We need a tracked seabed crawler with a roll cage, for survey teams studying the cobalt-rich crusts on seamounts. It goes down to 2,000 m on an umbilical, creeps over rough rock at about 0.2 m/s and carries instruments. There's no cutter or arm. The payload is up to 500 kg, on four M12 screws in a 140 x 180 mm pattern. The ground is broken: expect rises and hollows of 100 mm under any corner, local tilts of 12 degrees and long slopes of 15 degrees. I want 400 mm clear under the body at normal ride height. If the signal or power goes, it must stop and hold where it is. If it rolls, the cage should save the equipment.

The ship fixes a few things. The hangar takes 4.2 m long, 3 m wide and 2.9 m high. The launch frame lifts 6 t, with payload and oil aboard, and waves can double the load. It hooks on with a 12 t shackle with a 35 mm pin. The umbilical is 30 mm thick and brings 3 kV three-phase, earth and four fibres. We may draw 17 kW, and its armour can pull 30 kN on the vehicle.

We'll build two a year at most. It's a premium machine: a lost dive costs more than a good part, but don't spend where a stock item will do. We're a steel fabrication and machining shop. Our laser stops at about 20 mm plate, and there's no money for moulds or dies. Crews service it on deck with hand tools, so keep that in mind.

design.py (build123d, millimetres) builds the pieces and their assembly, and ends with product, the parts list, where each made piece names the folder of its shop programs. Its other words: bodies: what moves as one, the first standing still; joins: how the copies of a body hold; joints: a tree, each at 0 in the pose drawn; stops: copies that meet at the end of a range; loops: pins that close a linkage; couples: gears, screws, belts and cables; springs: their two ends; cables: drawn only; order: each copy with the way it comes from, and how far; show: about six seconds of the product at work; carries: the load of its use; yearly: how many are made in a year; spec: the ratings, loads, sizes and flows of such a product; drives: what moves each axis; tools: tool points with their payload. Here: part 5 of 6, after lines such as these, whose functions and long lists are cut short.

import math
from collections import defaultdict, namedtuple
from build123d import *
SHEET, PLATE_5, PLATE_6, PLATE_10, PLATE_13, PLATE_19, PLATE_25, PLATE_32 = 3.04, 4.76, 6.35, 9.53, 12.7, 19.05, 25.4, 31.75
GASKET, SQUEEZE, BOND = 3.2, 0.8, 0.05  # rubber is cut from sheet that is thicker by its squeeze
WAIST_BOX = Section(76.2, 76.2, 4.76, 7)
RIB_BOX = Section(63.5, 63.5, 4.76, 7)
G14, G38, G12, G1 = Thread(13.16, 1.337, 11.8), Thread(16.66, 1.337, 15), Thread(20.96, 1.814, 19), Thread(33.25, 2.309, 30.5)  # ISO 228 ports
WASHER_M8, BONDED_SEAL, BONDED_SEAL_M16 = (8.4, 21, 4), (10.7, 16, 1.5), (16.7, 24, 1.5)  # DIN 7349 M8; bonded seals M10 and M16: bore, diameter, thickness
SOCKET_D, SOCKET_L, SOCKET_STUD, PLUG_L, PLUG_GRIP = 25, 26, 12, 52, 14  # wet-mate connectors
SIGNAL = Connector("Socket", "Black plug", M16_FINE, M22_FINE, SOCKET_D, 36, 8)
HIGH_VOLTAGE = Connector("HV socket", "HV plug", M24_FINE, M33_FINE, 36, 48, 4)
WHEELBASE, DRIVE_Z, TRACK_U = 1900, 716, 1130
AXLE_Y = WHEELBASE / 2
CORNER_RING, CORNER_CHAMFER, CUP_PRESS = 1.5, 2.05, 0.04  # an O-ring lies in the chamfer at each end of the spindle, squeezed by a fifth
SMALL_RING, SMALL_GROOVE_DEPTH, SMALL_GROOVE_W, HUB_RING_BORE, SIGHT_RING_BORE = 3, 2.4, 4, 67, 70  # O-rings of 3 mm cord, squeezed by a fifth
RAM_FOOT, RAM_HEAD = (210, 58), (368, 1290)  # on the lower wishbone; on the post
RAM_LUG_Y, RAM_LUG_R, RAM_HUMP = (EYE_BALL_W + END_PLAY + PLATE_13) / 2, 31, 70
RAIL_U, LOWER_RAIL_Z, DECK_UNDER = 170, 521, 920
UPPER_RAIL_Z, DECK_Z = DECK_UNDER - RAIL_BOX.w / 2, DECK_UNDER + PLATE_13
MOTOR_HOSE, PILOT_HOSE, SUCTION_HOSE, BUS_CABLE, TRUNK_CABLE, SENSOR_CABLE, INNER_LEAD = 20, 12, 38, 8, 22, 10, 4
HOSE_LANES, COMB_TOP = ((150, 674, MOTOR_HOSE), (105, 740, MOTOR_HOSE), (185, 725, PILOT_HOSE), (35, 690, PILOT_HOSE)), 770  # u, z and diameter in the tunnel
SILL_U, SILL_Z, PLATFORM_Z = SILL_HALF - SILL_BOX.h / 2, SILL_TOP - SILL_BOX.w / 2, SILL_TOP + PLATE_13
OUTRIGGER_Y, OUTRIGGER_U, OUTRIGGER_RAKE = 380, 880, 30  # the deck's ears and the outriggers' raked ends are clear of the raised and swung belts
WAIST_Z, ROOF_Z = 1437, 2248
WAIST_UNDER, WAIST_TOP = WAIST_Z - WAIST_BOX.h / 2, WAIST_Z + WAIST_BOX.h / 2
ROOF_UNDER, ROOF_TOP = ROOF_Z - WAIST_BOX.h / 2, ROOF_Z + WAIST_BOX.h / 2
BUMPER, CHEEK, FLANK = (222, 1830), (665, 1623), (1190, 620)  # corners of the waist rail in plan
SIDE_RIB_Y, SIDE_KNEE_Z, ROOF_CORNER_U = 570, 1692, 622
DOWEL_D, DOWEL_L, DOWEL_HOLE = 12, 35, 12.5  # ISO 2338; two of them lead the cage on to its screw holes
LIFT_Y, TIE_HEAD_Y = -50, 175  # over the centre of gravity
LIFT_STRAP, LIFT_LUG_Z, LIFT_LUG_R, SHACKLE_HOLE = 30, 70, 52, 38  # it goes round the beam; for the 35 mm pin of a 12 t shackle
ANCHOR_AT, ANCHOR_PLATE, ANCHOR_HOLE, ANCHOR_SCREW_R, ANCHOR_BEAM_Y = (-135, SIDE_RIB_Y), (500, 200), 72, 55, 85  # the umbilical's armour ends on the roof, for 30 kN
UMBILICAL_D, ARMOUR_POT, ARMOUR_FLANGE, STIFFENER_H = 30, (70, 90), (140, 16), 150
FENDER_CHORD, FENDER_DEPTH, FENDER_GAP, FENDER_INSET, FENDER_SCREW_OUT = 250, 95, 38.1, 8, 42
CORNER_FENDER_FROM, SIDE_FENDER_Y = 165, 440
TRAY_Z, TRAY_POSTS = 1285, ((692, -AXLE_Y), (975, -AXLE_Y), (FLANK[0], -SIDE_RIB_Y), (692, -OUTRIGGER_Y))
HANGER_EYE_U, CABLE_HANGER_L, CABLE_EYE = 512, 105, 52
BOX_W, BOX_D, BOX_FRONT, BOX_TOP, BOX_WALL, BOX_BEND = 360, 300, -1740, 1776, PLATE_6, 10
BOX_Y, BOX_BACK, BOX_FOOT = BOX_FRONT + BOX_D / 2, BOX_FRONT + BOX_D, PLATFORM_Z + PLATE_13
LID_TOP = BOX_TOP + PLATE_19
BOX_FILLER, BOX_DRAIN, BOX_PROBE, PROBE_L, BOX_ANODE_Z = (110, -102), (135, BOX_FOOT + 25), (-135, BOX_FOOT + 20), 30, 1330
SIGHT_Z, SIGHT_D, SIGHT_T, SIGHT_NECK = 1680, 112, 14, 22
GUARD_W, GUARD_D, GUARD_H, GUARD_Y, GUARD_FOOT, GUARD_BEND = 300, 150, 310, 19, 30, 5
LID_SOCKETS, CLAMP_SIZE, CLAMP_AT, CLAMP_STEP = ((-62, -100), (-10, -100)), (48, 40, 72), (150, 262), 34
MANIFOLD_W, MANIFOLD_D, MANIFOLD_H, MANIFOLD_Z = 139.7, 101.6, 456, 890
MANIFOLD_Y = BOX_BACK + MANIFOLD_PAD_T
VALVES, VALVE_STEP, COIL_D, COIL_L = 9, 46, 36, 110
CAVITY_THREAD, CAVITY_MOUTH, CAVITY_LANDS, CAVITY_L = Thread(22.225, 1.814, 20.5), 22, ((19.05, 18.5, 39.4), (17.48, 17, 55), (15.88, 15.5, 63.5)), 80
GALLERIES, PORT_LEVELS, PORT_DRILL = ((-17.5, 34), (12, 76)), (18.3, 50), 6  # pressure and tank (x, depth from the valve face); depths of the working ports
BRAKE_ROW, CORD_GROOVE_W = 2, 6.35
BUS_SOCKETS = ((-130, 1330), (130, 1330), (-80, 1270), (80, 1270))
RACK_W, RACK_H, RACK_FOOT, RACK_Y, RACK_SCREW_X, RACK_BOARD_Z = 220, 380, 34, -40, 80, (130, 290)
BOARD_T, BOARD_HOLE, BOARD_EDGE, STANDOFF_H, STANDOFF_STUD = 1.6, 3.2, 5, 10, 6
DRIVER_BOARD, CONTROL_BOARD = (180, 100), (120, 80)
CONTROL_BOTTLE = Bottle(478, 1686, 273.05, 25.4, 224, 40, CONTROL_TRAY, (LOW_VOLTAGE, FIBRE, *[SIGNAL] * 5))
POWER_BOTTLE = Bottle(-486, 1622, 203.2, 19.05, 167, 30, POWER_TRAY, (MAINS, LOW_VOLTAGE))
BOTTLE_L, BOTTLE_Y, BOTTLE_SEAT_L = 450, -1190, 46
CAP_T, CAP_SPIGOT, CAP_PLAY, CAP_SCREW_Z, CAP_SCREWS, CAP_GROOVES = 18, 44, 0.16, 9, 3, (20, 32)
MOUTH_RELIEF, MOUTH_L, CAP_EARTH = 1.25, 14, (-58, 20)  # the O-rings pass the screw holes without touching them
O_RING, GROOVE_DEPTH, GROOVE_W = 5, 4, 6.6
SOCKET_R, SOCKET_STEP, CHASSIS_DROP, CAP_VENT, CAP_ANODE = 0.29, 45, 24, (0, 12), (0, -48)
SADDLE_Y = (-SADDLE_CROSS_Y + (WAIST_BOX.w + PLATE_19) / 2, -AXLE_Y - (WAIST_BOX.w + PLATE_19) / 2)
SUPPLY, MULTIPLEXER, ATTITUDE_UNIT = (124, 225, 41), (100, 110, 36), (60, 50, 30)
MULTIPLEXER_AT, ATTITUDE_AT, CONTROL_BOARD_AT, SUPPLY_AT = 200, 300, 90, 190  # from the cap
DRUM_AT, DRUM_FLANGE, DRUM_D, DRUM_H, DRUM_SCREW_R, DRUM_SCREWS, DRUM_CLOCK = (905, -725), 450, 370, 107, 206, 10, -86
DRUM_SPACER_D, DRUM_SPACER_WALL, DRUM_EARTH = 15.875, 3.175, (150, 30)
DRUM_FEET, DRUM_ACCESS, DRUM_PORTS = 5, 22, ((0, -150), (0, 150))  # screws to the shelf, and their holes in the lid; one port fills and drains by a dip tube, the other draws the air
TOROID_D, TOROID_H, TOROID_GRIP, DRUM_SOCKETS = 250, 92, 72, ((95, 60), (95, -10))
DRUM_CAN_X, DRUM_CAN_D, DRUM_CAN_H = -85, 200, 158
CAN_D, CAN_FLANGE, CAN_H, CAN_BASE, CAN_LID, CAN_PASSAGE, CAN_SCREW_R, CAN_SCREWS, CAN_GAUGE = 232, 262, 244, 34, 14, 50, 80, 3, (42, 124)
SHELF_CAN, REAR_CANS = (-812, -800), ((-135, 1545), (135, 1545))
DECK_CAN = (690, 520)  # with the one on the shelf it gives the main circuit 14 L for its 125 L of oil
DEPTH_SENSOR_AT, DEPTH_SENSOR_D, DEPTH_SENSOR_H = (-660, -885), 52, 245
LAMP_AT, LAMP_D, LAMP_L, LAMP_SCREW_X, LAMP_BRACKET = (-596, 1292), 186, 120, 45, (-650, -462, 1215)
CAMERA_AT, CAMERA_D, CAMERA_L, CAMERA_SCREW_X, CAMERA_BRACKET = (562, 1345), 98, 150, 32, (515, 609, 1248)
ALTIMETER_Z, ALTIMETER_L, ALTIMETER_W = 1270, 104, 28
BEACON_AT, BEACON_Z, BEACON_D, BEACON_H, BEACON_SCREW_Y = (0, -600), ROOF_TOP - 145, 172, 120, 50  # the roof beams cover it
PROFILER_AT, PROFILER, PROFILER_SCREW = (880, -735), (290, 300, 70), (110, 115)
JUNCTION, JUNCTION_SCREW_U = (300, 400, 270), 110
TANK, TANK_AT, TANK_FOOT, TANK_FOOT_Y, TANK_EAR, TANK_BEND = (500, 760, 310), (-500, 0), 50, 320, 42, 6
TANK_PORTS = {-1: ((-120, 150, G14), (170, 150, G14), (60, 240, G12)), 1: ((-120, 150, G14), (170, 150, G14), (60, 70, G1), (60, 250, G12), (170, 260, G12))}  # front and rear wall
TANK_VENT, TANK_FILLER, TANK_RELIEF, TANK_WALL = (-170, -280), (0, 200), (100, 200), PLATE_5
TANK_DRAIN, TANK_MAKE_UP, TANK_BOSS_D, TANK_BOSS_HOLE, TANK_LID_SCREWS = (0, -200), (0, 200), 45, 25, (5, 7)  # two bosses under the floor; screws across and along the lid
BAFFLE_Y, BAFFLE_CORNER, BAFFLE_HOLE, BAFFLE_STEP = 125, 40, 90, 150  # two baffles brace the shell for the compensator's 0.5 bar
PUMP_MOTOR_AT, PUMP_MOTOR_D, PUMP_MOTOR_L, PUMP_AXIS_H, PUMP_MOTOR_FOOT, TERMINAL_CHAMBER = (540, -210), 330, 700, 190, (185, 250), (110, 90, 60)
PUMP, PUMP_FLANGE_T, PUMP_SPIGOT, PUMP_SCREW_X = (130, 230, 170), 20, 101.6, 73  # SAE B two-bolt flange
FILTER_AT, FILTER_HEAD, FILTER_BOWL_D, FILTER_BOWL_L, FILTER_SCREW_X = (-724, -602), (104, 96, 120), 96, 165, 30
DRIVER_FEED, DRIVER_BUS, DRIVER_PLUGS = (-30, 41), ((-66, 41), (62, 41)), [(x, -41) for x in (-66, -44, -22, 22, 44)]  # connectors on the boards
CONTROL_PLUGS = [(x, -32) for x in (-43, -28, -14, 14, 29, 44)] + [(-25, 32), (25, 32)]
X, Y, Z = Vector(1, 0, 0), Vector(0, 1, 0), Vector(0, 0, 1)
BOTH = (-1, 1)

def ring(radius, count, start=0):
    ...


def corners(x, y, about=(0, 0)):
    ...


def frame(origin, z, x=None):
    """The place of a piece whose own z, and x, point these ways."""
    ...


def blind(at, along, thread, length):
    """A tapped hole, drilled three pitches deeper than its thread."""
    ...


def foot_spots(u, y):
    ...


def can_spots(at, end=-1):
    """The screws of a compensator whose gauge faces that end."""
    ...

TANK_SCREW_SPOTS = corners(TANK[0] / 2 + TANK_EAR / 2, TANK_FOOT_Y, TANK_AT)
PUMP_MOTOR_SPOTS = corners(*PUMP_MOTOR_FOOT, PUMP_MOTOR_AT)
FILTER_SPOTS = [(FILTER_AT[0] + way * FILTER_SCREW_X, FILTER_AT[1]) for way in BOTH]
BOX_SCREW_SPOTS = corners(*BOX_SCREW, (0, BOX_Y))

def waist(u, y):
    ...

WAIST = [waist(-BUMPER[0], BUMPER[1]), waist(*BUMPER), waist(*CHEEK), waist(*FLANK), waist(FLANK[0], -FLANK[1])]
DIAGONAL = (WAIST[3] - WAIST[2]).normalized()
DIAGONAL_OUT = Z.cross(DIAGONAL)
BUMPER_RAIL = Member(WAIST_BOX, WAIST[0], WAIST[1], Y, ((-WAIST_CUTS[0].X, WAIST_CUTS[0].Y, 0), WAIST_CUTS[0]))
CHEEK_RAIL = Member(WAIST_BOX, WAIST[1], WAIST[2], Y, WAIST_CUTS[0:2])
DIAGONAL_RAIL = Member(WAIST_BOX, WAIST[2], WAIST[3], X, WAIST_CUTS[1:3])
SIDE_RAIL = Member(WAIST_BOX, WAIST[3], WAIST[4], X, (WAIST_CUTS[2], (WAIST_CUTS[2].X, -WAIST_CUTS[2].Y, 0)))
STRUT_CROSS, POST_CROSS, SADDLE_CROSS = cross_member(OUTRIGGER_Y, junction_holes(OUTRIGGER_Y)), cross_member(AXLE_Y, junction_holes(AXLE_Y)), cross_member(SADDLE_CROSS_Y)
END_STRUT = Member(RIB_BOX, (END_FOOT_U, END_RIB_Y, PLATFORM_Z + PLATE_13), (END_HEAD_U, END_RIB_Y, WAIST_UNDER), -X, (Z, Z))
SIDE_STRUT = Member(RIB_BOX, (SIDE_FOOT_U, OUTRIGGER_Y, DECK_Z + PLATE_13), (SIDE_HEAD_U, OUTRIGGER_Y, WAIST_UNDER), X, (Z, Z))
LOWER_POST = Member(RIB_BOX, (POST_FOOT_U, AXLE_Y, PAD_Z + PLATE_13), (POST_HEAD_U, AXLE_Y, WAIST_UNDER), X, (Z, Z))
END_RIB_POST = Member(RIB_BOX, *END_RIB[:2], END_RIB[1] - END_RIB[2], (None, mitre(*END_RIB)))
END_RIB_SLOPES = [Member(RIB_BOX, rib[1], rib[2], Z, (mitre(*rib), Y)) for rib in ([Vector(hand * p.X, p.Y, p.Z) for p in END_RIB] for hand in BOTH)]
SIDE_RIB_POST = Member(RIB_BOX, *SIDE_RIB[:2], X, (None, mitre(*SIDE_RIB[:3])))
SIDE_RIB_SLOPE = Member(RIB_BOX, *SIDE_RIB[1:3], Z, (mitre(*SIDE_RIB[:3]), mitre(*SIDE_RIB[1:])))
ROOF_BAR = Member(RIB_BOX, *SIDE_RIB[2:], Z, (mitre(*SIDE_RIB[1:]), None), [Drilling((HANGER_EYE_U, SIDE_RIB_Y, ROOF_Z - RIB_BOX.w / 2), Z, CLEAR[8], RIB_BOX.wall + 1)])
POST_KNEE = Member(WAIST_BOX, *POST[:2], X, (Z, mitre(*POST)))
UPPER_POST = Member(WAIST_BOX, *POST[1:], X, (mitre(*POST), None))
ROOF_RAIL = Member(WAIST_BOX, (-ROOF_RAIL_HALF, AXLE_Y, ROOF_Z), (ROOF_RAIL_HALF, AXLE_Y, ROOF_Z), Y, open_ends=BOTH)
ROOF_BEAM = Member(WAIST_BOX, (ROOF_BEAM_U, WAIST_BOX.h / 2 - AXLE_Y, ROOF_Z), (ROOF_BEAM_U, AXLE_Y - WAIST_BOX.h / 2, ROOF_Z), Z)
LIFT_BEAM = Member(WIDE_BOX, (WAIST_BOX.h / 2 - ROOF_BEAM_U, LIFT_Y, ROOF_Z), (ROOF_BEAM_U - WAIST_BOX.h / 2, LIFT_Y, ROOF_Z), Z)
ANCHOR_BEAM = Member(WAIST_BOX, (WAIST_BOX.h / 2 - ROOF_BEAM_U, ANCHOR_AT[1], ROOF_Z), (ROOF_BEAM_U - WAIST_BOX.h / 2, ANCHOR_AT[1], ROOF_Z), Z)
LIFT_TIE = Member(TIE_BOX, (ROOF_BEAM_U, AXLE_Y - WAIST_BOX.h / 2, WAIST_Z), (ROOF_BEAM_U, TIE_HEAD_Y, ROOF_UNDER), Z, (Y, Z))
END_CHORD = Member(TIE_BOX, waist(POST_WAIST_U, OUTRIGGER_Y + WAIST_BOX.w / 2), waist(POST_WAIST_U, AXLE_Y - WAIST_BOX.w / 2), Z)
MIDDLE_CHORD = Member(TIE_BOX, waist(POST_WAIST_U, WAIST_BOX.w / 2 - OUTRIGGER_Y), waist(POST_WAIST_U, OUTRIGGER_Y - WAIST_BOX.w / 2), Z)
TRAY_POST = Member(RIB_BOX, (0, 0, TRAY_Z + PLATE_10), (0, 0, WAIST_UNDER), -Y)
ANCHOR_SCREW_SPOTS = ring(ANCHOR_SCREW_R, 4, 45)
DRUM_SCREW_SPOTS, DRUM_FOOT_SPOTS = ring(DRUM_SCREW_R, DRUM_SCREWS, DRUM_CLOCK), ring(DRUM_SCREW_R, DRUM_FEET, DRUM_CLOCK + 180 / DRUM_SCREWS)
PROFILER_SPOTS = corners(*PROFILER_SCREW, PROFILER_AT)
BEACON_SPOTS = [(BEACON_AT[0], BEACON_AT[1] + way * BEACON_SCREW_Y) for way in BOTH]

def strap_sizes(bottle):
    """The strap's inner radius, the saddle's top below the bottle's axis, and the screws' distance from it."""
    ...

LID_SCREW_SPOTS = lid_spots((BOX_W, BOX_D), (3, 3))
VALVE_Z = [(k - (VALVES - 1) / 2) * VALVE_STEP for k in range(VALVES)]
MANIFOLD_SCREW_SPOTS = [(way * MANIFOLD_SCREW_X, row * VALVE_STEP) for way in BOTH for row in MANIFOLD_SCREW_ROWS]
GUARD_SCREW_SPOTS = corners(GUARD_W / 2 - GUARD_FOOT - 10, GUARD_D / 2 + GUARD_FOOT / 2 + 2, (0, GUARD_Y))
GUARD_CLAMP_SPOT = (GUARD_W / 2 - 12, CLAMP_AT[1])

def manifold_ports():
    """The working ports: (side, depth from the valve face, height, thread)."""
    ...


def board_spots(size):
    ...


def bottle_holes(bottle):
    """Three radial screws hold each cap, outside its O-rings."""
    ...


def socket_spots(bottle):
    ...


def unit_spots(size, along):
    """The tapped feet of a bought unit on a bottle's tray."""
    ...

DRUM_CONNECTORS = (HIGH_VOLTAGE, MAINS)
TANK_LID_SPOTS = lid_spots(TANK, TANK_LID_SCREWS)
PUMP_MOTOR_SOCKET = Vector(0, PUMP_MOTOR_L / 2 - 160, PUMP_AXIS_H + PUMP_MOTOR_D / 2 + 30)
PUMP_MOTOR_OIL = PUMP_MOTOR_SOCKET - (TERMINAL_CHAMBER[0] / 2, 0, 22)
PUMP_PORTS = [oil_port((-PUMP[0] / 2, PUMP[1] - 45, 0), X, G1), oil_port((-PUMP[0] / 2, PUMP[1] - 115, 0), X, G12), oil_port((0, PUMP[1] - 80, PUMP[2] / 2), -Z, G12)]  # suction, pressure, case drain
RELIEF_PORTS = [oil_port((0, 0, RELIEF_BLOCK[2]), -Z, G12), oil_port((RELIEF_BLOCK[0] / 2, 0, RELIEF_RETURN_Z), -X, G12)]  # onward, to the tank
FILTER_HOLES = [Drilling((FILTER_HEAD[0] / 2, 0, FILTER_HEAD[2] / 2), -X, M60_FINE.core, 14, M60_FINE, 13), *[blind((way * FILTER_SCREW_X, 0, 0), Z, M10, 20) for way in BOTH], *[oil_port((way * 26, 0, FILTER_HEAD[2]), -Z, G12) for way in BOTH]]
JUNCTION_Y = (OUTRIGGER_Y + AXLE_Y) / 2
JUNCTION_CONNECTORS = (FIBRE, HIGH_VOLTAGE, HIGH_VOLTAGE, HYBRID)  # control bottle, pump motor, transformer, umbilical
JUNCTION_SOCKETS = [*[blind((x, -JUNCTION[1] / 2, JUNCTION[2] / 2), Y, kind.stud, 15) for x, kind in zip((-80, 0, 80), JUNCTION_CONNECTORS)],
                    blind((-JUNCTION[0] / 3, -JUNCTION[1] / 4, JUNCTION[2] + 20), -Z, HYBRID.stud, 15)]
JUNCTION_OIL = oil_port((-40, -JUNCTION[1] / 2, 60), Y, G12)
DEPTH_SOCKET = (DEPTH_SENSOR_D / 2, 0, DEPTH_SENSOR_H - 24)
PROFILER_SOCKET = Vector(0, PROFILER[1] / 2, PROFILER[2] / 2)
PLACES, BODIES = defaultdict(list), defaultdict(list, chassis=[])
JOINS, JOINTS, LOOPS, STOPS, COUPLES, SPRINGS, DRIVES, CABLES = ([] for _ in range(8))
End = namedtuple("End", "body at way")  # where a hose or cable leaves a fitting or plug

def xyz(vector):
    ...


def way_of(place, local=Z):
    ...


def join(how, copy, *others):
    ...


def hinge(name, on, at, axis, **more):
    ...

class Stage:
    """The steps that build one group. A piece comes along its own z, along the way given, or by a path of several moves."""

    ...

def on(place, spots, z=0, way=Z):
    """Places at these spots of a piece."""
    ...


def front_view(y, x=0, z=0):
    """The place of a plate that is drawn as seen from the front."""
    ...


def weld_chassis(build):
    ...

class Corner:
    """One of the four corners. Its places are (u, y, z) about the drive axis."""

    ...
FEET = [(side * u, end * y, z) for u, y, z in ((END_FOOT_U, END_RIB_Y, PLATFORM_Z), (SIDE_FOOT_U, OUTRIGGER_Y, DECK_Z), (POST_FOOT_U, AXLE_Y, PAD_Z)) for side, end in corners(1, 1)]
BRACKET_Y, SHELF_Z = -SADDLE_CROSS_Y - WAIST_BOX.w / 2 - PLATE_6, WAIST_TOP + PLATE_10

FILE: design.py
HANGER_Z = ROOF_Z - RIB_BOX.w / 2 - PLATE_13


def fender_places(side, end):
    """On the diagonal rail and on the side rail, with x outward."""
    flip = lambda v: Vector(side * v.X, end * v.Y, v.Z)
    spots = ((WAIST[2] + DIAGONAL * CORNER_FENDER_FROM, DIAGONAL_OUT), (waist(FLANK[0], SIDE_FENDER_Y), X))
    return [frame(flip(at + out * (WAIST_BOX.w / 2)), Z, flip(out)) for at, out in spots]

def weld_cage():
    cage, quarters = Stage("cage"), corners(1, 1)
    sides = {side: cage.put("Side rail", SIDE_RAIL.place(side), Z) for side in BOTH}
    diagonals = {(side, end): cage.put("Diagonal rail", DIAGONAL_RAIL.place(side, end), Z, weld=[sides[side]]) for side, end in quarters}
    cheeks = {q: cage.put("Cheek rail", CHEEK_RAIL.place(*q), Z, weld=[diagonals[q]]) for q in quarters}
    strut_cross, post_cross, roof_rails, knees = {}, {}, {}, {}
    for end in BOTH:
        cage.put("Bumper rail", BUMPER_RAIL.place(1, end), Z, weld=[cheeks[side, end] for side in BOTH])
        strut_cross[end] = cage.put("Strut cross member", STRUT_CROSS.place(1, end), Z, weld=sides.values())
        post_cross[end] = cage.put("Post cross member", POST_CROSS.place(1, end), Z, weld=[diagonals[side, end] for side in BOTH])
    for side in BOTH:
        cage.put("Middle chord", MIDDLE_CHORD.place(side), Z, weld=strut_cross.values())
        for end in BOTH:
            cage.put("End chord", END_CHORD.place(side, end), Z, weld=[strut_cross[end], post_cross[end]])
        for y, rail in ((OUTRIGGER_Y, strut_cross[1]), (AXLE_Y, post_cross[1])):
            cage.put("Cage pad", Pos(side * JUNCTION_SCREW_U, y, WAIST_TOP + PLATE_13 / 2), weld=[rail])
    saddle_cross = cage.put("Saddle cross member", SADDLE_CROSS.place(1, -1), Z, weld=[diagonals[side, -1] for side in BOTH])
    for side, end in quarters:
        for name, member, rail in (("End strut", END_STRUT, cheeks[side, end]), ("Side strut", SIDE_STRUT, strut_cross[end]), ("Lower post", LOWER_POST, post_cross[end])):
            leg = cage.put(name, member.place(side, end), -Z, weld=[rail])
            cage.put("Foot plate", Pos(member.place(side, end).position - Z * (PLATE_13 / 2)), -Z, weld=[leg])
        for way in BOTH:
            cage.put("Post lug", frame((side * RAM_HEAD[0], end * AXLE_Y + way * RAM_LUG_Y, RAM_HEAD[1]), Y * -side, X * side), X * side, weld=[leg])
        knee = cage.put("Post knee", POST_KNEE.place(side, end), Z, weld=[post_cross[end]])
        knees[side, end] = cage.put("Upper post", UPPER_POST.place(side, end), Z, weld=[knee])
        for place, rail in zip(fender_places(side, end), (diagonals[side, end], sides[side])):
            for way in BOTH:
                cage.put("Fender cheek", place * Pos(0, 0, way * (FENDER_GAP + PLATE_13) / 2), way_of(place, X), weld=[rail])
    for side, name in zip(BOTH, ("Left shelf", "Right shelf")):
        cage.put(name, Pos(0, 0, SHELF_Z - PLATE_10 / 2), weld=[strut_cross[-1], post_cross[-1], diagonals[side, -1]])
    for name, bottle in (("Control saddle", CONTROL_BOTTLE), ("Power saddle", POWER_BOTTLE)):
        for y, rail in zip(SADDLE_Y, (saddle_cross, post_cross[-1])):
            cage.put(name, front_view(y, bottle.u, bottle.z), Z, weld=[rail])
    for name in ("Lamp bracket", "Camera bracket"):
        cage.put(name, front_view(BRACKET_Y + PLATE_6 / 2), -Z, weld=[saddle_cross])
    posts = [cage.put("Tray post", Pos(*at) * TRAY_POST.place(), -Z, weld=[rail]) for at, rail in zip(TRAY_POSTS, (post_cross[-1], post_cross[-1], sides[1], strut_cross[-1]))]
    cage.put("Sensor tray", Pos(0, 0, TRAY_Z + PLATE_10 / 2), -Z, 100, weld=posts)
    for end in BOTH:
        roof_rails[end] = cage.put("Roof rail", ROOF_RAIL.place(1, end), Z, weld=[knees[side, end] for side in BOTH])
    beams = {side: cage.put("Roof beam", ROOF_BEAM.place(side), Z, weld=roof_rails.values()) for side in BOTH}
    hoist = Stage("lifting point")
    lift = hoist.put("Lift beam", LIFT_BEAM.place(), weld=beams.values())
    hoist.put("Lifting lug", frame((0, LIFT_Y, ROOF_TOP + LIFT_LUG_Z), X, Z), weld=[lift])  # it is threaded on, and carries the beam by its webs and from below
    cage.fit(hoist, Z)
    for side, end in quarters:
        cage.put("Lift tie", LIFT_TIE.place(side, end), [X * (-100 * side), Z * 1000], weld=[post_cross[end], beams[side]])
        post = cage.put("End rib post", END_RIB_POST.place(side, end), Z, weld=[cheeks[side, end]])
        cage.put("Right end rib" if side == end else "Left end rib", END_RIB_SLOPES[side == end].place(end, end), Z, weld=[post, roof_rails[end]])
        post = cage.put("Side rib post", SIDE_RIB_POST.place(side, end), Z, weld=[sides[side]])
        rib = cage.put("Side rib", SIDE_RIB_SLOPE.place(side, end), Z, weld=[post])
        bar = cage.put("Roof bar", ROOF_BAR.place(side, end), Z, weld=[rib, beams[side]])
        if end < 0:
            cage.put("Cage pad", Pos(side * HANGER_EYE_U, -SIDE_RIB_Y, HANGER_Z + PLATE_13 / 2), -Z, 100, weld=[bar])
    cage.put("Beacon plate", Pos(0, 0, BEACON_Z), Z, weld=beams.values())
    anchor_beams = [cage.put("Anchor beam", Pos(0, way * ANCHOR_BEAM_Y) * ANCHOR_BEAM.place(), Z, weld=beams.values()) for way in BOTH]  # for a sideways pull
    cage.put("Anchor plate", Pos(0, ANCHOR_AT[1], ROOF_TOP + PLATE_19 / 2), weld=[*beams.values(), *anchor_beams])
    fenders = [place for q in quarters for place in fender_places(*q)]
    for place in fenders:
        for layer in BOTH:
            cage.put("Fender pad", place * Pos(0, 0, layer * FENDER_GAP / 4), way_of(place, X), 150)
    cage.screws(10, 80, [place * Pos(FENDER_SCREW_OUT, 0, FENDER_GAP / 2 + PLATE_13) for place in fenders])
    cage.put_all("Locking nut", [place * frame((FENDER_SCREW_OUT, 0, -FENDER_GAP / 2 - PLATE_13), -Z) for place in fenders], 30)
    return cage


# ---------------------------------------------------------------- equipment
ENDS = {}


def end_at(place):
    return End("chassis", place.position, way_of(place))


def inner_end(socket):
    """The tails of the socket that stands at this place."""
    return end_at(socket * frame((0, 0, -SOCKET_STUD), -Z))


def mount_board(stage, name, size, place):
    """On six standoffs, over the face that this place lies on."""
    stage.put_all("Standoff", on(place, board_spots(size)), 20)
    board = place * Pos(0, 0, STANDOFF_H)
    stage.put(name, board, travel=40)
    stage.screws(3, 6, on(board, board_spots(size), BOARD_T))
    return board


def valve_box(build):
    box, block, lid, guard = Stage("valve box"), Stage("manifold"), Stage("valve box lid"), Stage("guard")
    floor = box.put("Box floor", Pos(0, BOX_Y, BOX_FOOT - PLATE_13 / 2))
    shell = box.put("Box shell", Pos(0, BOX_Y, BOX_FOOT), weld=[floor])
    back = box.put("Box back", front_view(BOX_BACK - PLATE_13 / 2), Y, weld=[floor, shell])
    box.put("Box rim", Pos(0, BOX_Y, BOX_TOP - PLATE_19 / 2), weld=[shell, back])
    box.put("Manifold pad", frame((0, BOX_BACK + PLATE_19 / 2, MANIFOLD_Z), Y, -X), weld=[back])
    anode = frame((0, BOX_BACK + PLATE_13, BOX_ANODE_Z), Y)
    box.put("Box pad", anode * Pos(0, 0, -PLATE_13 / 2), weld=[back])
    box.anodes(anode)
    sight = Stage("sight glass")
    sight.put("Sight glass", front_view(BOX_FRONT, 0, SIGHT_Z))
    sight.put("Sight O-ring", front_view(BOX_FRONT - SMALL_GROOVE_DEPTH / 2, 0, SIGHT_Z), Y, 40)
    box.fit(sight, -Y, 40)
    box.put("Lock nut", frame((0, BOX_FRONT + BOX_WALL, SIGHT_Z), Y), [Y * 100, Z * 200])
    tips = box.sockets([frame((x, BOX_BACK, z), Y) for x, z in BUS_SOCKETS])
    ENDS["bus"] = [box.plug(tip) for tip in tips]
    box.put("Port plug", frame((BOX_DRAIN[0], BOX_BACK, BOX_DRAIN[1]), Y), travel=20)
    probe = frame((BOX_PROBE[0], BOX_BACK, BOX_PROBE[1]), Y)
    box.put("Water probe", probe, travel=PROBE_L + 5)
    ENDS["water probe"] = box.plug(probe * Pos(0, 0, SOCKET_L))
    manifold = Pos(0, MANIFOLD_Y, MANIFOLD_Z)
    block.put("Manifold", manifold)
    cavities = [manifold * frame((0, 0, z), -Y, X) for z in VALVE_Z]
    block.put("Brake valve", cavities.pop(BRAKE_ROW), travel=CAVITY_L + 5)
    block.put_all("Cartridge valve", cavities, CAVITY_L + 5)
    block.put("Manifold cord", manifold * frame((0, GROOVE_DEPTH / 2, 0), -Y, Z), travel=COIL_L + 10)
    block.put_all("Port plug", on(manifold, GALLERIES, -MANIFOLD_H / 2, -Z), 20)
    ENDS["manifold in"], ENDS["manifold out"] = [block.fitting(G12, manifold * frame((x, y, MANIFOLD_H / 2), Z, Y), True) for x, y in GALLERIES]
    ENDS["valves"] = [block.fitting(thread, manifold * frame((side * MANIFOLD_W / 2, y, z), X * side, Z)) for side, y, z, thread in manifold_ports()]
    box.fit(block, Y)
    seats = [manifold * frame((x, MANIFOLD_D, z), Y) for x, z in MANIFOLD_SCREW_SPOTS]
    box.put_all("Bonded seal", seats, 20)  # these screws reach into the oil
    box.screws(10, 120, [place * Pos(0, 0, BONDED_SEAL[2]) for place in seats])
    top, rack = Pos(0, BOX_Y, LID_TOP), Pos(0, BOX_Y + RACK_Y, BOX_TOP)
    lid.put("Box lid", top * Pos(0, 0, -PLATE_19 / 2))
    lid.put("Lid cord", Pos(0, BOX_Y, BOX_TOP + GROOVE_DEPTH / 2), -Z, 20)
    lid.put("Port plug", top * Pos(BOX_FILLER), travel=20)
    lid.put("Board rack", rack, -Z)
    lid.screws(6, 12, on(rack, [(way * RACK_SCREW_X, RACK_FOOT / 2 + 2) for way in BOTH], -SHEET, -Z))
    ENDS["drivers"] = [mount_board(lid, "Valve driver board", DRIVER_BOARD, rack * frame((0, -SHEET / 2, -z), -Y, X)) for z in RACK_BOARD_Z]
    lid.put("Bladder", top * Pos(0, GUARD_Y))  # it sweeps over the sockets' places as it is screwed in
    tips = lid.sockets(on(top, LID_SOCKETS))
    box.fit(lid, Z, RACK_H + 30)
    box.screws(8, 30, on(top, LID_SCREW_SPOTS))
    front = BOX_Y + GUARD_Y - GUARD_D / 2
    half = guard.put("Guard half", top * Pos(0, GUARD_Y))
    guard.put("Guard half", top * Pos(0, GUARD_Y) * Rot(0, 0, 180), Y, weld=[half])
    guard.put("Cable clamp", front_view(front, CLAMP_AT[0], LID_TOP + CLAMP_AT[1]))
    guard.screws(6, 16, [frame((GUARD_CLAMP_SPOT[0], front + SHEET, LID_TOP + GUARD_CLAMP_SPOT[1]), Y)])
    box.fit(guard, Z, GUARD_H + 10)
    box.screws(6, 12, on(top, GUARD_SCREW_SPOTS, SHEET))
    ENDS["lid"] = [box.plug(tip) for tip in tips]
    build.fit(box, Z, 500)
    build.screws(12, 25, on(Pos(0, 0, BOX_FOOT), BOX_SCREW_SPOTS))


def compensator(build, at, z, end, plate, way):
    place = Pos(*at, z) * Rot(0, 0, 90 + 90 * end)
    can, _cap, gauge = build.unit([("Compensator can", place), ("Compensator cap", place * Pos(0, 0, CAN_H)), ("Compensator gauge", place * front_view(5 - CAN_D / 2, 0, CAN_H / 2 - 8))], way)
    join("glue", gauge, can)  # as it comes from its maker
    build.screws(10, 35 if plate == PLATE_13 else 30, on(Pos(0, 0, z - plate), can_spots(at, end), way=-Z))
    return build.fitting(G12, frame((*at, z), -Z)), build.connect(Pos(*at, z + CAN_H + CAN_LID))


def hydraulic_station(build):
    tank, base = Stage("tank"), Pos(*TANK_AT, DECK_Z + PLATE_13)
    shell = tank.put("Tank shell", base)
    for end in BOTH:
        tank.put("Tank baffle", base * front_view(end * BAFFLE_Y), Z, 400, weld=[shell])
    walls = [tank.put(name, base * front_view(end * (TANK[1] - PLATE_10) / 2), Y * end, weld=[shell]) for end, name in zip(BOTH, ("Tank front", "Tank back"))]
    tank.put("Tank rim", base * Pos(0, 0, TANK[2] + PLATE_19 / 2), weld=[shell, *walls])
    drain, make_up = on(base, (TANK_DRAIN, TANK_MAKE_UP), -PLATE_13, -Z)
    for place in (drain, make_up):
        tank.put("Tank boss", place * Pos(0, 0, -PLATE_13 / 2), weld=[shell])
    for end in BOTH:
        tank.put("Tank foot", base * Pos(0, end * TANK_FOOT_Y, -PLATE_13 / 2), -Z, weld=[shell])
    lid, top = Stage("tank lid"), base * Pos(0, 0, TANK[2] + PLATE_19 + PLATE_10)
    lid.put("Tank top", top * Pos(0, 0, -PLATE_10 / 2))
    lid.put("Tank cord", top * Pos(0, 0, GROOVE_DEPTH / 2 - PLATE_10), -Z, 20)
    tank.fit(lid, Z, 40)  # when the ports are tapped and the tank is washed out
    tank.screws(8, 20, on(top, TANK_LID_SPOTS))
    ENDS["tank"] = {end: [tank.fitting(thread, base * frame((x, end * TANK[1] / 2, z), Y * end)) for x, z, thread in TANK_PORTS[end]] for end in BOTH}
    ENDS["tank vent"], ENDS["tank floor"] = tank.fitting(G12, top * Pos(TANK_VENT)), tank.fitting(G12, make_up)
    tank.put_all("Port plug", [top * Pos(TANK_FILLER), drain], 20)
    tank.put("Vent valve", top * Pos(TANK_RELIEF), travel=20)
    build.fit(tank, Z)
    build.screws(12, 25, on(Pos(0, 0, DECK_Z + PLATE_13), TANK_SCREW_SPOTS))
    motor = Pos(*PUMP_MOTOR_AT, DECK_Z)
    pump = motor * Pos(0, PUMP_MOTOR_L / 2, PUMP_AXIS_H)
    shaft = pump * frame((0, 0, 0), Y, Z)
    hinge("pump", "chassis", pump.position, Y)
    build.unit([("Pump motor", motor), ("Pump motor rotor", shaft, "pump")], Z)
    build.screws(12, 30, on(Pos(0, 0, DECK_Z + 18), PUMP_MOTOR_SPOTS))
    build.put("Pump O-ring", shaft * Pos(0, 0, -0.4 * CORNER_RING), travel=40)
    build.unit([("Pump", pump), ("Pump shaft", shaft, "pump")], [Y * 60, Z * 300])
    build.screws(12, 40, [pump * frame((way * PUMP_SCREW_X, PUMP_FLANGE_T, 0), Y) for way in BOTH])
    suction, pressure, drain = (pump * frame(port.at, -port.along, Z if port.along.X else X) for port in PUMP_PORTS)
    build.put("Relief valve", pressure, travel=20)
    ENDS["pressure"], ENDS["relief"] = [build.fitting(G12, pressure * frame(port.at, -port.along)) for port in RELIEF_PORTS]
    ENDS["suction"], ENDS["pump drain"] = build.fitting(G1, suction), build.fitting(G12, drain)
    ENDS["pump motor"] = build.connect(motor * Pos(PUMP_MOTOR_SOCKET), HIGH_VOLTAGE)
    ENDS["pump motor oil"] = build.fitting(G12, motor * frame(PUMP_MOTOR_OIL, -X))
    head = Pos(*FILTER_AT, DECK_Z)
    build.unit([("Filter head", head), ("Filter bowl", head * frame((FILTER_HEAD[0] / 2, 0, FILTER_HEAD[2] / 2), X))], Z)
    build.screws(10, 30, on(Pos(0, 0, DECK_UNDER), FILTER_SPOTS, way=-Z))
    ENDS["filter"] = [build.fitting(G12, head * Pos(port.at)) for port in FILTER_HOLES if port.thread == G12]
    ENDS["rear cans"] = [compensator(build, at, PLATFORM_Z, 1, PLATE_13, Z) for at in REAR_CANS]
    ENDS["deck can"] = compensator(build, DECK_CAN, DECK_Z, 1, PLATE_13, Z)


def pressure_bottle(build, name, bottle, units, screw_l):
    group, inside = Stage(name.lower() + " bottle"), Stage(name.lower() + " chassis")
    centre = front_view(BOTTLE_Y, bottle.u, bottle.z)
    dome, cap = centre * Pos(0, 0, BOTTLE_L / 2), centre * frame((0, 0, -BOTTLE_L / 2), -Z, -X)
    tray = cap * Pos(0, -CHASSIS_DROP, -CAP_SPIGOT)
    tube = group.put(name + " tube", centre)
    for y in SADDLE_Y:
        group.put(name + " liner", front_view(y, bottle.u, bottle.z), Y * (y - BOTTLE_Y), 150, glue=[tube])
    front = Stage(name.lower() + " dome")
    for stage, piece, place in ((front, " dome", dome), (inside, " end cap", cap)):
        stage.put(name + piece, place)
        for z in CAP_GROOVES:
            stage.put(name + " O-ring", place * Pos(0, 0, -z), -way_of(place), 40)
    tips = [tip for place, kind in zip(on(cap, socket_spots(bottle), CAP_T), bottle.sockets) for tip in inside.sockets([place], kind)]
    inside.put("Vent valve", cap * Pos(*CAP_VENT, CAP_T), travel=20)
    inside.anodes(cap * Pos(*CAP_ANODE, CAP_T))
    if bottle is POWER_BOTTLE:
        ENDS["bottle earth"] = inside.earth(cap * frame((*CAP_EARTH, -CAP_SPIGOT), -Z, X))
    inside.put(name + " tray", tray, -way_of(cap), 50)
    foot_screw, unit_screw = (12, 10) if bottle.tray.t == SHEET else (30, 25)
    inside.screws(6, foot_screw, on(tray, bottle.tray.screws, -bottle.tray.t, -Z))
    for piece, size, along in units:
        ENDS[piece] = tray * frame((0, 0, -along), Y, X)
        inside.put(piece, ENDS[piece], travel=100)
        inside.screws(4, unit_screw, on(ENDS[piece], unit_spots(size, 0), -bottle.tray.t, -Z))
    if bottle is CONTROL_BOTTLE:
        ENDS["controller"] = mount_board(inside, "Controller board", CONTROL_BOARD, tray * frame((0, 0, -CONTROL_BOARD_AT), Y, X))
    group.fit(front, -Y, 100)
    group.fit(inside, Y, BOTTLE_L)
    group.screws(6, screw_l, [centre * frame(hole.at, -hole.along) for hole in bottle_holes(bottle)])
    out = X * math.copysign(700, bottle.u)
    build.fit(group, [Z * 60, out])
    _, drop, screw = strap_sizes(bottle)
    for y in SADDLE_Y[::-1]:
        place = front_view(y, bottle.u, bottle.z)
        build.put(name + " strap", place, [Z * 30, Y * (BOTTLE_Y - BOTTLE_L * 0.7 - y), out])
        build.screws(8, 16, [place * frame((way * screw, SHEET - drop, 0), Y) for way in BOTH])
    ENDS[name] = [build.plug(tip, kind.plug) for tip, kind in zip(tips, bottle.sockets)]
    ENDS[name + " inside"] = [inner_end(place) for place in on(cap, socket_spots(bottle), CAP_T)]


def transformer_drum(build):
    drum, base = Stage("transformer drum"), Pos(*DRUM_AT, SHELF_Z + PLATE_19)
    lid = base * Pos(0, 0, DRUM_H + GASKET + PLATE_13)
    plate = drum.put("Drum base", base * Pos(0, 0, -PLATE_19 / 2))
    shell = drum.put("Drum shell", base * Pos(0, 0, DRUM_H / 2), weld=[plate])
    drum.put("Transformer", base)
    drum.screws(12, 90, [base * Pos(0, 0, TOROID_GRIP)])  # with thread sealant
    ENDS["drum earth"] = drum.earth(base * frame((*DRUM_EARTH, 0), Z, Y))
    drum.put_all("Drum spacer", on(base, DRUM_SCREW_SPOTS, (DRUM_H + GASKET) / 2))
    drum.put("Drum gasket", base * Pos(0, 0, DRUM_H + GASKET / 2), glue=[shell])
    drum.put("Drum lid", lid * Pos(0, 0, -PLATE_13 / 2))
    drum.screws(8, 140, on(lid, DRUM_SCREW_SPOTS))
    drum.put("Drum compensator", lid * Pos(DRUM_CAN_X, 0), travel=40)
    tips = [tip for place, kind in zip(on(lid, DRUM_SOCKETS), DRUM_CONNECTORS) for tip in drum.sockets([place], kind)]
    drum.put_all("Port plug", on(lid, DRUM_PORTS), 20)  # it is filled under vacuum and tested on the bench
    build.fit(drum, [Z * 5, Y * -900])
    build.put_all("Washer M8", on(base, DRUM_FOOT_SPOTS), DRUM_H + 60)
    build.put_all("Screw M8x30", on(base, DRUM_FOOT_SPOTS, WASHER_M8[2]), DRUM_H + 60)
    ENDS["drum"] = [build.plug(tip, kind.plug) for tip, kind in zip(tips, DRUM_CONNECTORS)]


def instruments(build):
    junction = Pos(0, JUNCTION_Y, WAIST_TOP + PLATE_13)
    build.put("Termination box", junction, [Z * 5, Y * 1500])
    for end in BOTH:
        build.screws(8, 20, on(junction, [(side * JUNCTION_SCREW_U, end * (AXLE_Y - JUNCTION_Y)) for side in BOTH], 8), then=[Y * (200 * end), Z * 1000])
    *ENDS["junction"], ENDS["umbilical"] = [build.connect(junction * frame(hole.at, -hole.along), kind) for hole, kind in zip(JUNCTION_SOCKETS, JUNCTION_CONNECTORS)]
    ENDS["junction oil"] = build.fitting(G12, junction * frame(JUNCTION_OIL.at, -Y))
    anchor = Pos(*ANCHOR_AT, ROOF_TOP + PLATE_19)
    build.put("Armour termination", anchor)
    build.screws(12, 35, on(anchor, ANCHOR_SCREW_SPOTS, ARMOUR_FLANGE[1]))  # of grade A4-70, for a sideways pull
    ENDS["armour"] = end_at(anchor * frame((0, 0, -ARMOUR_POT[1]), -Z))
    for name, (x, z), screw_x in (("Lamp", LAMP_AT, LAMP_SCREW_X), ("Camera", CAMERA_AT, CAMERA_SCREW_X), ("Altimeter", (CAMERA_AT[0], ALTIMETER_Z), CAMERA_SCREW_X)):
        place = front_view(BRACKET_Y, x, z)
        build.put(name, place, travel=500)
        build.screws(8, 25 if name == "Altimeter" else 20, on(place, [(way * screw_x, 0) for way in BOTH], -PLATE_6, -Z))
        ENDS[name] = build.plug(place * frame((ALTIMETER_L / 2 + PLUG_GRIP, 0, ALTIMETER_W / 2), X), "Red plug") if name == "Altimeter" else build.plug(place * frame((0, 0, -SOCKET_L), -Z))
    ENDS["shelf can"] = compensator(build, SHELF_CAN, SHELF_Z, -1, PLATE_10, [Z * 5, Y * -800])
    depth = Pos(*DEPTH_SENSOR_AT, SHELF_Z)
    build.put("Depth sensor", depth)
    ENDS["Depth sensor"] = build.plug(depth * frame(Vector(DEPTH_SOCKET) + X * PLUG_GRIP, X), "Red plug")
    beacon = Pos(*BEACON_AT, BEACON_Z) * Rot(0, 0, 90)
    build.put("Beacon", beacon)
    build.screws(8, 20, on(Pos(0, 0, BEACON_Z - PLATE_6), BEACON_SPOTS, way=-Z))
    ENDS["Beacon"] = build.plug(beacon * frame((0, 0, -SOCKET_L), -Z))
    build.put("Profiler", Pos(*PROFILER_AT, TRAY_Z + PLATE_10), [Z * 5, X * -410, Z * -600])
    build.screws(10, 30, on(Pos(0, 0, TRAY_Z), PROFILER_SPOTS, way=-Z))
    ENDS["Profiler"] = build.plug(Pos(*PROFILER_AT, TRAY_Z + PLATE_10) * frame(PROFILER_SOCKET + Y * PLUG_GRIP, Y))
    build.put_all("Cable hanger", [frame((side * HANGER_EYE_U, -SIDE_RIB_Y, HANGER_Z), -Z, X) for side in BOTH], 20)


BUILD = Stage("crawler")
CORNERS = [Corner(f"{row} {hand}", side, end) for row, end in zip(("front", "rear"), BOTH) for hand, side in zip(("left", "right"), BOTH)]
weld_chassis(BUILD)
for corner in CORNERS:
    corner.hang(BUILD)
hydraulic_station(BUILD)
valve_box(BUILD)
CAGE = weld_cage()
pressure_bottle(CAGE, "Control", CONTROL_BOTTLE, (("Fibre multiplexer", MULTIPLEXER, MULTIPLEXER_AT), ("Attitude unit", ATTITUDE_UNIT, ATTITUDE_AT)), 35)
pressure_bottle(CAGE, "Power", POWER_BOTTLE, (("Power supply", SUPPLY, SUPPLY_AT),), 30)
transformer_drum(CAGE)
instruments(CAGE)
BUILD.fit(CAGE, Z, 1600)
for side in BOTH:
    BUILD.screws(12, 25, [Pos(*spot, z + PLATE_13) for x, y, z in FEET if x * side > 0 for spot in foot_spots(x, y)], then=[X * (1400 * side)])
for corner in CORNERS:
    corner.pin(BUILD, "Cylinder pin", RAM_HEAD[0], RAM_HEAD[1] - DRIVE_Z, "chassis", -corner.end, [Y * (-250 * corner.end), Z * 1200])


# ================================================================ hoses and cables
# The ties that hold the lines to the frame are left out, and so are the moulded splices where several cables share a plug
BLACK, BLUE, GREY, GREEN = "black rubber", "#1d4f9c plastic", "#85888c plastic", "#6fae2c plastic"
LOOP_R = 138


def lead(d, start, *route, finish=BLACK):
    """A hose or cable from one end to another. Between them it runs through plain points, or passes an End in that End's way."""
    stops = [start, *[p if isinstance(p, End) else End("chassis", Vector(p), None) for p in route[:-1]], route[-1]._replace(way=-route[-1].way)]
    ways = [stop.way or ((stop.at - stops[k - 1].at).normalized() + (stops[k + 1].at - stop.at).normalized()).normalized() for k, stop in enumerate(stops)]
    CABLES.append({"d": d, "finish": finish, "through": [[stop.body, [round(v, 1) for v in stop.at], xyz(way)] for stop, way in zip(stops, ways)]})


def passing(at, way):
    return End("chassis", Vector(at), Vector(way).normalized())

def corner_lines(corner):
    """The bows next to the motor plate are the slack for the track's whole rise and drop, and for hoses that shorten under pressure."""
    s, e = corner.side, corner.end
    at = lambda u, y, z: (s * u, y, z)
    lane = lambda u, z, *ys: [passing(at(u, y, z), -Y) for y in ys]
    ports = [end for end in ENDS["valves"] if end.way.X * s > 0]
    upper, lower = corner.motor_ports
    if e < 0:
        (drive_a, drive_b), brake, rams = ports[0:2], ports[3], ports[6:8]
        lead(MOTOR_HOSE, lower, at(520, -1220, 674), at(300, -1345, 680), drive_a)
        lead(MOTOR_HOSE, upper, at(530, -1215, 710), at(300, -1290, 705), drive_b)
        lead(PILOT_HOSE, corner.release, End(corner.carrier, corner.at(590, -75, 118), Vector(-0.5 * s, -1, 0).normalized()), at(520, -1200, 895), at(325, -1335, 845), brake)
        for k, (port, valve) in enumerate(zip(corner.ram_ports, rams)):
            lead(PILOT_HOSE, port, at(345 - 30 * k, -1290 + 40 * k, 1090 - 40 * k), valve)
        lead(BUS_CABLE, corner.bus_out, at(200, -1090, 1210), ENDS["bus"][s > 0])
    else:
        (drive_a, drive_b), brake, rams = ports[4:6], ports[2], ports[8:10]
        lead(MOTOR_HOSE, lower, at(510, 690, 674), at(280, 560, 674), *lane(*HOSE_LANES[0][:2], 380, -1060), at(265, -1290, drive_a.at.Z - 30), drive_a)
        lead(MOTOR_HOSE, upper, at(510, 685, 730), at(245, 575, 720), *lane(*HOSE_LANES[1][:2], 380, -1060), at(215, -1255, drive_b.at.Z - 5), drive_b)
        lead(PILOT_HOSE, corner.release, End(corner.carrier, corner.at(590, -75, 118), Vector(-0.5 * s, -1, 0).normalized()), at(530, 665, 820), at(290, 580, 760), *lane(*HOSE_LANES[2][:2], 380, -1060), at(300, -1310, 770), brake)
        for k, (port, valve) in enumerate(zip(corner.ram_ports, rams)):
            lead(PILOT_HOSE, port, at(290, 660 - 30 * k, 1110 - 30 * k), *lane(130 - 25 * k, 1025, 350, -1060), at(235 - 35 * k, -1300 + 20 * k, valve.at.Z), valve)
        lead(BUS_CABLE, corner.bus_out, at(180, 760, 1120), *lane(80, 1025, 350, -900), at(80, -1170, 1200), ENDS["bus"][2 + (s > 0)])
    drain = ENDS["tank"][e][s > 0]
    if s < 0:
        lead(PILOT_HOSE, corner.drain, (-450, e * 740, 900), (-440, e * 690, 1090), (-570, e * 570, 1125), drain)  # its bow is the slack for the track's drop
    else:
        lead(PILOT_HOSE, corner.drain, (480, e * 750, 860), (280, e * 720, 1050), (0, e * 640, 1140), (-270, e * 560, 1105), drain)
    pickup, angle = corner.sensors
    riser = [End(corner.carrier, corner.at(610, 215, 60), Vector(-0.25 * s, 0, 1).normalized()), corner.at(590, 205, 370), corner.at(580, 60, 490)]
    lead(BUS_CABLE, pickup, End(corner.carrier, corner.at(725, 110, -262), Y), End(corner.carrier, corner.at(680, 230, -150), Vector(-0.3 * s, 0, 1).normalized()), *riser, corner.bus_in)
    lead(BUS_CABLE, angle, *riser, corner.bus_in)


def oil_lines():
    inlet, outlet = ENDS["filter"][::-1]
    lead(SUCTION_HOSE, ENDS["tank"][1][2], (-280, 610, 1030), (0, 490, 1110), ENDS["suction"])
    lead(MOTOR_HOSE, ENDS["pressure"], (120, 20, 1190), (-150, -470, 1250), (-560, -600, 1260), inlet)
    lead(MOTOR_HOSE, ENDS["relief"], (330, 380, 1300), (0, 540, 1270), (-330, 570, 1210), ENDS["tank"][1][3])
    lead(MOTOR_HOSE, ENDS["pump drain"], (430, 400, 1345), (40, 590, 1330), (-220, 560, 1250), ENDS["tank"][1][4])
    lead(MOTOR_HOSE, outlet, (-640, -720, 1290), (-200, -790, 1250), ENDS["manifold in"])
    lead(MOTOR_HOSE, ENDS["manifold out"], (20, -900, 1170), (-130, -700, 1190), ENDS["tank"][-1][2])
    lead(38, ENDS["shelf can"][0], (-830, -790, 1230), (-865, -620, 1100), (-900, -400, 1170), (-870, -290, 1360), (-760, -280, 1440), ENDS["tank vent"], finish=GREY)
    for side, (port, _), target in zip(BOTH, ENDS["rear cans"], (ENDS["junction oil"], ENDS["pump motor oil"])):
        u, z, d = HOSE_LANES[3]
        lead(d, port, passing((side * 110, 1430, 500), -Y), *[passing((side * u, y, z), -Y) for y in (1100, 400)], *[passing((side * u, 210, height), Z) for height in (900, 1130)], target)
    lead(MOTOR_HOSE, ENDS["deck can"][0], *[passing((x, DECK_CAN[1], 790), -X) for x in (590, -300)], (-460, 350, 785), ENDS["tank floor"])


def cable_loop(side):
    """Spare length, hung through the eye under the roof."""
    u, z = HANGER_EYE_U, HANGER_Z - CABLE_HANGER_L - LOOP_R
    return [passing((side * (u + x), -SIDE_RIB_Y - 16 * k, z + h), (side * -h, 0, x)) for k, (x, h) in enumerate(ring(LOOP_R, 4, -90), -2)]


def power_and_signals():
    control, (supply_in, supply_out), (primary, secondary) = ENDS["Control"], ENDS["Power"], ENDS["drum"]
    fibres, pump, transformer = ENDS["junction"]
    lead(UMBILICAL_D, ENDS["umbilical"], ENDS["armour"])  # the umbilical's unarmoured tail; the rest belongs to the ship
    lead(TRUNK_CABLE, pump, (150, 200, 1620), (450, 10, 1560), ENDS["pump motor"])
    right, left = cable_loop(1), cable_loop(-1)
    lead(TRUNK_CABLE, transformer, (120, -100, 1700), (260, -450, 1790), *right, passing(right[0].at - Y * 64, X), (880, -650, 1860), primary, finish=BLUE)
    lead(TRUNK_CABLE, fibres, (-120, -100, 1700), (-260, -450, 1790), *left, passing(left[0].at - Y * 64, -X), (-640, -690, 1900), (-560, -770, 2010), (-200, -770, 1960), (300, -700, 1830), control[1], finish=BLUE)
    lead(14, secondary, (880, -760, 1880), (640, -700, 1790), (380, -520, 1690), (0, -470, 1660), (-380, -620, 1640), supply_in)
    lead(14, supply_out, (-380, -730, 1760), (0, -760, 1770), (270, -765, 1740), control[0])
    clamp_y, clamp_z = BOX_Y + GUARD_Y - GUARD_D / 2 - CLAMP_SIZE[1] / 2, LID_TOP + CLAMP_AT[1]
    for way, plug, socket in zip((1, -1), ENDS["lid"], (control[4], control[3])):
        clamp = [passing((CLAMP_AT[0] + end * CLAMP_SIZE[0] / 2, clamp_y, clamp_z + way * CLAMP_STEP / 2), X) for end in BOTH]
        lead(TRUNK_CABLE, plug, *clamp, (315, -1560, 1985 + 17 * way), (365 - 10 * way, -1440, 1925 + 12 * way), (460 + 15 * way, -1200, 1920 + 12 * way), passing((socket.at.X, -880, socket.at.Z + 190), Y), passing((socket.at.X, -775, socket.at.Z + 95), -Z), socket)
    across = [(-330, -830, 1880), (0, -800, 1900), (340, -760, 1870)]
    onward = [(520, -700, 1800), (610, -740, 1700), control[6]]
    lead(SENSOR_CABLE, ENDS["Lamp"], (-630, -1150, 1420), (-640, -1080, 1720), (-520, -950, 1820), *across, control[2])
    lead(SENSOR_CABLE, ENDS["Depth sensor"], (-480, -860, 1800), *across, *onward)
    lead(14, ENDS["shelf can"][1], (-740, -800, 2010), (-520, -800, 2110), (-100, -790, 2050), across[2], *onward)
    upward = [(650, -1120, 1480), (680, -960, 1660), (640, -790, 1690), control[6]]
    lead(SENSOR_CABLE, ENDS["Camera"], *upward)
    lead(SENSOR_CABLE, ENDS["Altimeter"], (745, -1360, 1290), (690, -1220, 1350), *upward)
    lead(SENSOR_CABLE, ENDS["Profiler"], (800, -470, 1335), (640, -475, 1350), (575, -480, 1460), (560, -560, 1650), control[5])
    lead(SENSOR_CABLE, ENDS["Beacon"], (120, -650, 1985), (450, -730, 1990), (600, -740, 1800), control[5])
    for side, (_, level) in zip(BOTH, ENDS["rear cans"]):
        lead(BUS_CABLE, level, (side * 70, 1300, 1170), *[passing((side * 55, y, 1025), -Y) for y in (350, -900)], (side * 60, -1170, 1200), ENDS["bus"][2 + (side > 0)])
    lead(BUS_CABLE, ENDS["deck can"][1], (660, 660, 1335), (570, 880, 1240), CORNERS[3].bus_in)
    lead(BUS_CABLE, ENDS["water probe"], (-110, -1295, 760), passing((-95, -1285, 1000), Z), (-120, -1290, 1270), ENDS["bus"][0])


def inner_wiring():
    spot = lambda place, x, y, z, way=Z: end_at(place * frame((x, y, z), way))
    supply, controller = ENDS["Power supply"], ENDS["controller"]
    for way, tails in zip(BOTH, ENDS["Power inside"]):
        lead(INNER_LEAD, tails, passing(tails.at - Y * 55, -Y), spot(supply, way * -20, 12 - SUPPLY[1] / 2, 0.75 * SUPPLY[2], -Y))
    for k, tails in enumerate(ENDS["Control inside"]):
        target = spot(ENDS["Fibre multiplexer"], 20, 12 - MULTIPLEXER[1] / 2, 0.75 * MULTIPLEXER[2], -Y) if k == 1 else spot(controller, *CONTROL_PLUGS[k - (k > 1)], BOARD_T)
        lead(INNER_LEAD, tails, passing(tails.at - Y * 55, -Y), target)
    video, mains = ENDS["Control inside"][6], ENDS["Power inside"][0]
    lead(INNER_LEAD, video, passing(video.at - Y * 55, -Y), spot(ENDS["Fibre multiplexer"], -28, 12 - MULTIPLEXER[1] / 2, 0.75 * MULTIPLEXER[2], -Y))
    lead(INNER_LEAD, mains, passing(mains.at - Y * 52, -Y), mains.at + (18, -72, -22), ENDS["bottle earth"], finish=GREEN)
    for (name, size), plug in zip((("Fibre multiplexer", MULTIPLEXER), ("Attitude unit", ATTITUDE_UNIT)), CONTROL_PLUGS[6:]):
        terminal = spot(ENDS[name], -12, 6 - size[1] / 2, size[2] / 2)
        start = spot(controller, *plug, BOARD_T)
        lead(INNER_LEAD, start, passing((start.at + terminal.at) / 2 + Z * 42, -Y), terminal)
    for board, socket in zip(ENDS["drivers"], LID_SOCKETS):
        lead(6, inner_end(Pos(socket[0], BOX_Y + socket[1], LID_TOP)), spot(board, *DRIVER_FEED, BOARD_T))
    for k, z in enumerate(VALVE_Z):
        coils, start = end_at(front_view(MANIFOLD_Y - COIL_L, 0, MANIFOLD_Z + z)), spot(ENDS["drivers"][k < 5], *DRIVER_PLUGS[k % 5], BOARD_T)
        lead(INNER_LEAD, start, passing(start.at - (0, 45 + 8 * (k >= 5), 60), -Z), passing((start.at.X / 3, BOX_Y - 40, coils.at.Z + 90), -Z), coils)
    for k, (x, z) in enumerate(BUS_SOCKETS):
        start = spot(ENDS["drivers"][k > 1], *DRIVER_BUS[k % 2], BOARD_T)
        lead(INNER_LEAD, start, passing((x, BOX_Y - 105, start.at.Z - 70), -Z), inner_end(frame((x, BOX_BACK, z), Y)))
    for x, y in DRUM_SOCKETS:
        floor = Pos(DRUM_AT[0] + x, DRUM_AT[1] + y, SHELF_Z + PLATE_19)
        tails = inner_end(floor * Pos(0, 0, DRUM_H + GASKET + PLATE_13))
        lead(INNER_LEAD, tails, end_at(floor * Pos(0, 0, TOROID_H - 1)))
        lead(INNER_LEAD, tails, tails.at + (30, 15, -12), passing(ENDS["drum earth"].at + (-8, 30, 45), -Z), ENDS["drum earth"], finish=GREEN)


for corner in CORNERS:
    corner_lines(corner)
oil_lines()
power_and_signals()
inner_wiring()


# ================================================================ the pieces
STEEL, STAINLESS, ALUMINIUM, MARINE_SHEET = "structural steel S355", "stainless steel 316", "aluminium 6061-T6", "aluminium 5052-H32"
YELLOW, CHASSIS_GREY, FRAME_BLUE, BRIGHT, BARE = "#f4d90f paint", "#8b98a6 paint", "#17457f paint", "stainless steel", "aluminium"


def made(material, finish, *names):
    return {name: {"folder": name.lower().replace(" ", "_"), "material": material, "finish": finish} for name in names}


def bought(sold_as, material, finish, grams, holes=(), studs=(), **more):
    """A bought piece, with its tapped holes and its studs (thread, from, to)."""
    threads = [{"male": False, "d": hole.thread.d, "pitch": hole.thread.pitch, "from": xyz(hole.at), "to": xyz(Vector(hole.at) + hole.along * hole.length)} for hole in holes if hole.thread]
    threads += [{"male": True, "d": thread.d, "pitch": thread.pitch, "from": xyz(start), "to": xyz(end)} for thread, start, end in studs]
    return {"bought": sold_as, "material": material, "finish": finish, "grams": grams, **({"threads": threads} if threads else {}), **more}


def stud(thread, length):
    return thread, (0, 0, 0), (0, 0, -length)


def plug_thread(tip, way, kind=SIGNAL):
    return kind.sleeve, Vector(tip) - way * PLUG_GRIP, tip


def connector(kind, rating, socket_grams, plug_grams):
    return {kind.socket: bought(f"wet-mate bulkhead socket M{kind.stud.d} x {kind.stud.pitch}, keyed, {rating}", STAINLESS, BRIGHT, socket_grams, studs=[stud(kind.stud, SOCKET_STUD), plug_thread((0, 0, SOCKET_L), Z, kind)]),
            kind.plug: bought(f"wet-mate cable plug with locking sleeve, keyed, {rating}", "acetal (POM)", "black plastic", plug_grams, [blind((0, 0, 0), Z, kind.sleeve, PLUG_GRIP)])}


SOCKET_THREAD, REAR_THREAD = plug_thread((0, 0, SOCKET_L), Z), plug_thread((0, 0, -SOCKET_L), -Z)
BEARING, BRAKE = "taper roller bearing 30212, 60 x 110 x 23.75", "wet multi-disc brake, spring-applied, released at 25 to 250 bar, 1600 N m, with 36-tooth tone ring"
MOTOR, CYLINDER = "radial-piston hydraulic motor 500 cm3, 180 bar, 1300 N m, with cross-port relief valves", "hydraulic cylinder 63/35, 134 stroke, 180 bar, with load-holding valves, stroke sensor and a 600 bar absolute pressure sensor on each side of the piston, on one bus"
PUMP_DRIVE, PISTON_PUMP = "oil-filled subsea motor 3000 V 15 kW, 1450 rpm", "pressure-compensated axial-piston pump 28 cm3, 180 bar, SAE B"
FILTER, COMPENSATOR = "pressure filter 10 micron, 40 L/min, 250 bar", "spring-loaded oil compensator 7 L, 0.5 bar, with level gauge and sensor"
FACE_SEAL, EYE_BEARING = "metal face seal 90 x 110 x 30, with conical rubber rings for square housing bores", "stainless spherical plain bearing GEM 30, 30 x 47 x 30, PTFE-lined"
PIECES = {
    **made(STEEL, CHASSIS_GREY, "Inner bulkhead", "End bulkhead", "Upper rail", "Lower rail", "Post pad", "Deck tie", "Outrigger", "Deck", "Sill", "Platform bearer", "End beam", "Front platform",
           "Rear platform", "Left brace", "Right brace", "Wishbone arm", "Wishbone barrel", "Wishbone rib", "Wishbone web", "Spindle", "Inner disc", "Carrier rim", "Outer disc", "Nose pad", "Carrier lug", "Anode pad"),
    **made(STEEL, FRAME_BLUE, "Inner side plate", "Outer side plate", "Cross box", "Hanger plate", "Abutment", "Fork arm", "Crosshead", "Long barrel", "Short barrel", "Roller wheel",
           "Wheel disc", "Wheel rim", "Beam plate", "Beam stop"),
    **made(STEEL, YELLOW, "Swing boss", "Seal ring", "Side rail", "Diagonal rail", "Cheek rail", "Bumper rail", "Strut cross member", "Post cross member", "Saddle cross member", "End strut",
           "Side strut", "Lower post", "Foot plate", "Post lug", "Post knee", "Upper post", "Roof rail", "Roof beam", "Lift beam", "Lift tie", "Lifting lug", "End rib post", "Left end rib",
           "Right end rib", "Side rib post", "Side rib", "Roof bar", "Left shelf", "Right shelf", "Control saddle", "Power saddle", "Lamp bracket", "Camera bracket", "Beacon plate", "Tray post",
           "Sensor tray", "End chord", "Middle chord", "Cage pad", "Anchor plate", "Anchor beam"),
    **made(STAINLESS, BRIGHT, "Pivot pin", "Cylinder pin", "Long axle", "Short axle", "Stop pin", "Spring plunger", "End washer", "Hub cap", "Fender cheek", "Control strap", "Power strap"),
    **made(STAINLESS, "#3a3d42 paint", "Tank shell", "Tank front", "Tank back", "Tank top", "Tank foot", "Tank baffle", "Tank rim", "Tank boss"),
    **made("spring steel", "black paint", "Tension spring"),
    **made("alloy steel 42CrMo4", "blackened steel", "Drive shaft"),
    **made("alloy steel 42CrMo4", "#25272b paint", "Sprocket hub"),
    **made("wear steel 450 HB", "#25272b paint", "Sprocket"),
    **made("phosphor bronze", "bronze", "Wheel bush", "Swing bush", "Slider"),
    **made("rubber NR", BLACK, "Tyre", "Fender pad", "Hose comb"),
    **made("TPU", "black plastic", "Stop sleeve"),
    **made("rubber NBR", BLACK, "Drum gasket", "Control liner", "Power liner"),
    **made(MARINE_SHEET, BARE, "Box shell", "Box back", "Box floor", "Box rim", "Manifold pad", "Box pad", "Guard half", "Board rack", "Control tray"),
    **made(MARINE_SHEET, "black paint", "Box lid", "Drum base", "Drum shell", "Drum lid"),
    **made(ALUMINIUM, BARE, "Manifold", "Control tube", "Control dome", "Control end cap", "Power tube", "Power dome", "Power end cap", "Power tray", "Drum spacer"),
    **made("FR4", "green", "Valve driver board", "Controller board"),
    **{name: {"bought": "ISO4762 " + name.split()[1], "finish": BRIGHT} for name in PLACES if name.startswith("Screw")},
    "Tension bolt": {"bought": "ISO4017 M20x180", "finish": BRIGHT},
    "Nut M20": {"bought": "ISO4032 M20", "finish": BRIGHT},
    "Locking nut": {"bought": "ISO7040 M10", "finish": BRIGHT},
    "Bonded seal": bought("seawater bonded seal for M10, stainless ring 16 x 1.5 with nitrile lip of 10.7 bore", STAINLESS, BRIGHT, 1.2),
    "Bonded seal M16": bought("seawater bonded seal for M16, stainless ring 24 x 1.5 with nitrile lip of 16.7 bore", STAINLESS, BRIGHT, 2),
    "Washer M8": bought("stainless heavy washer DIN 7349 M8, 8.4 x 21 x 4", STAINLESS, BRIGHT, 9),
    "Dowel": {"bought": f"ISO2338 {DOWEL_D}x{DOWEL_L}", "finish": BRIGHT},
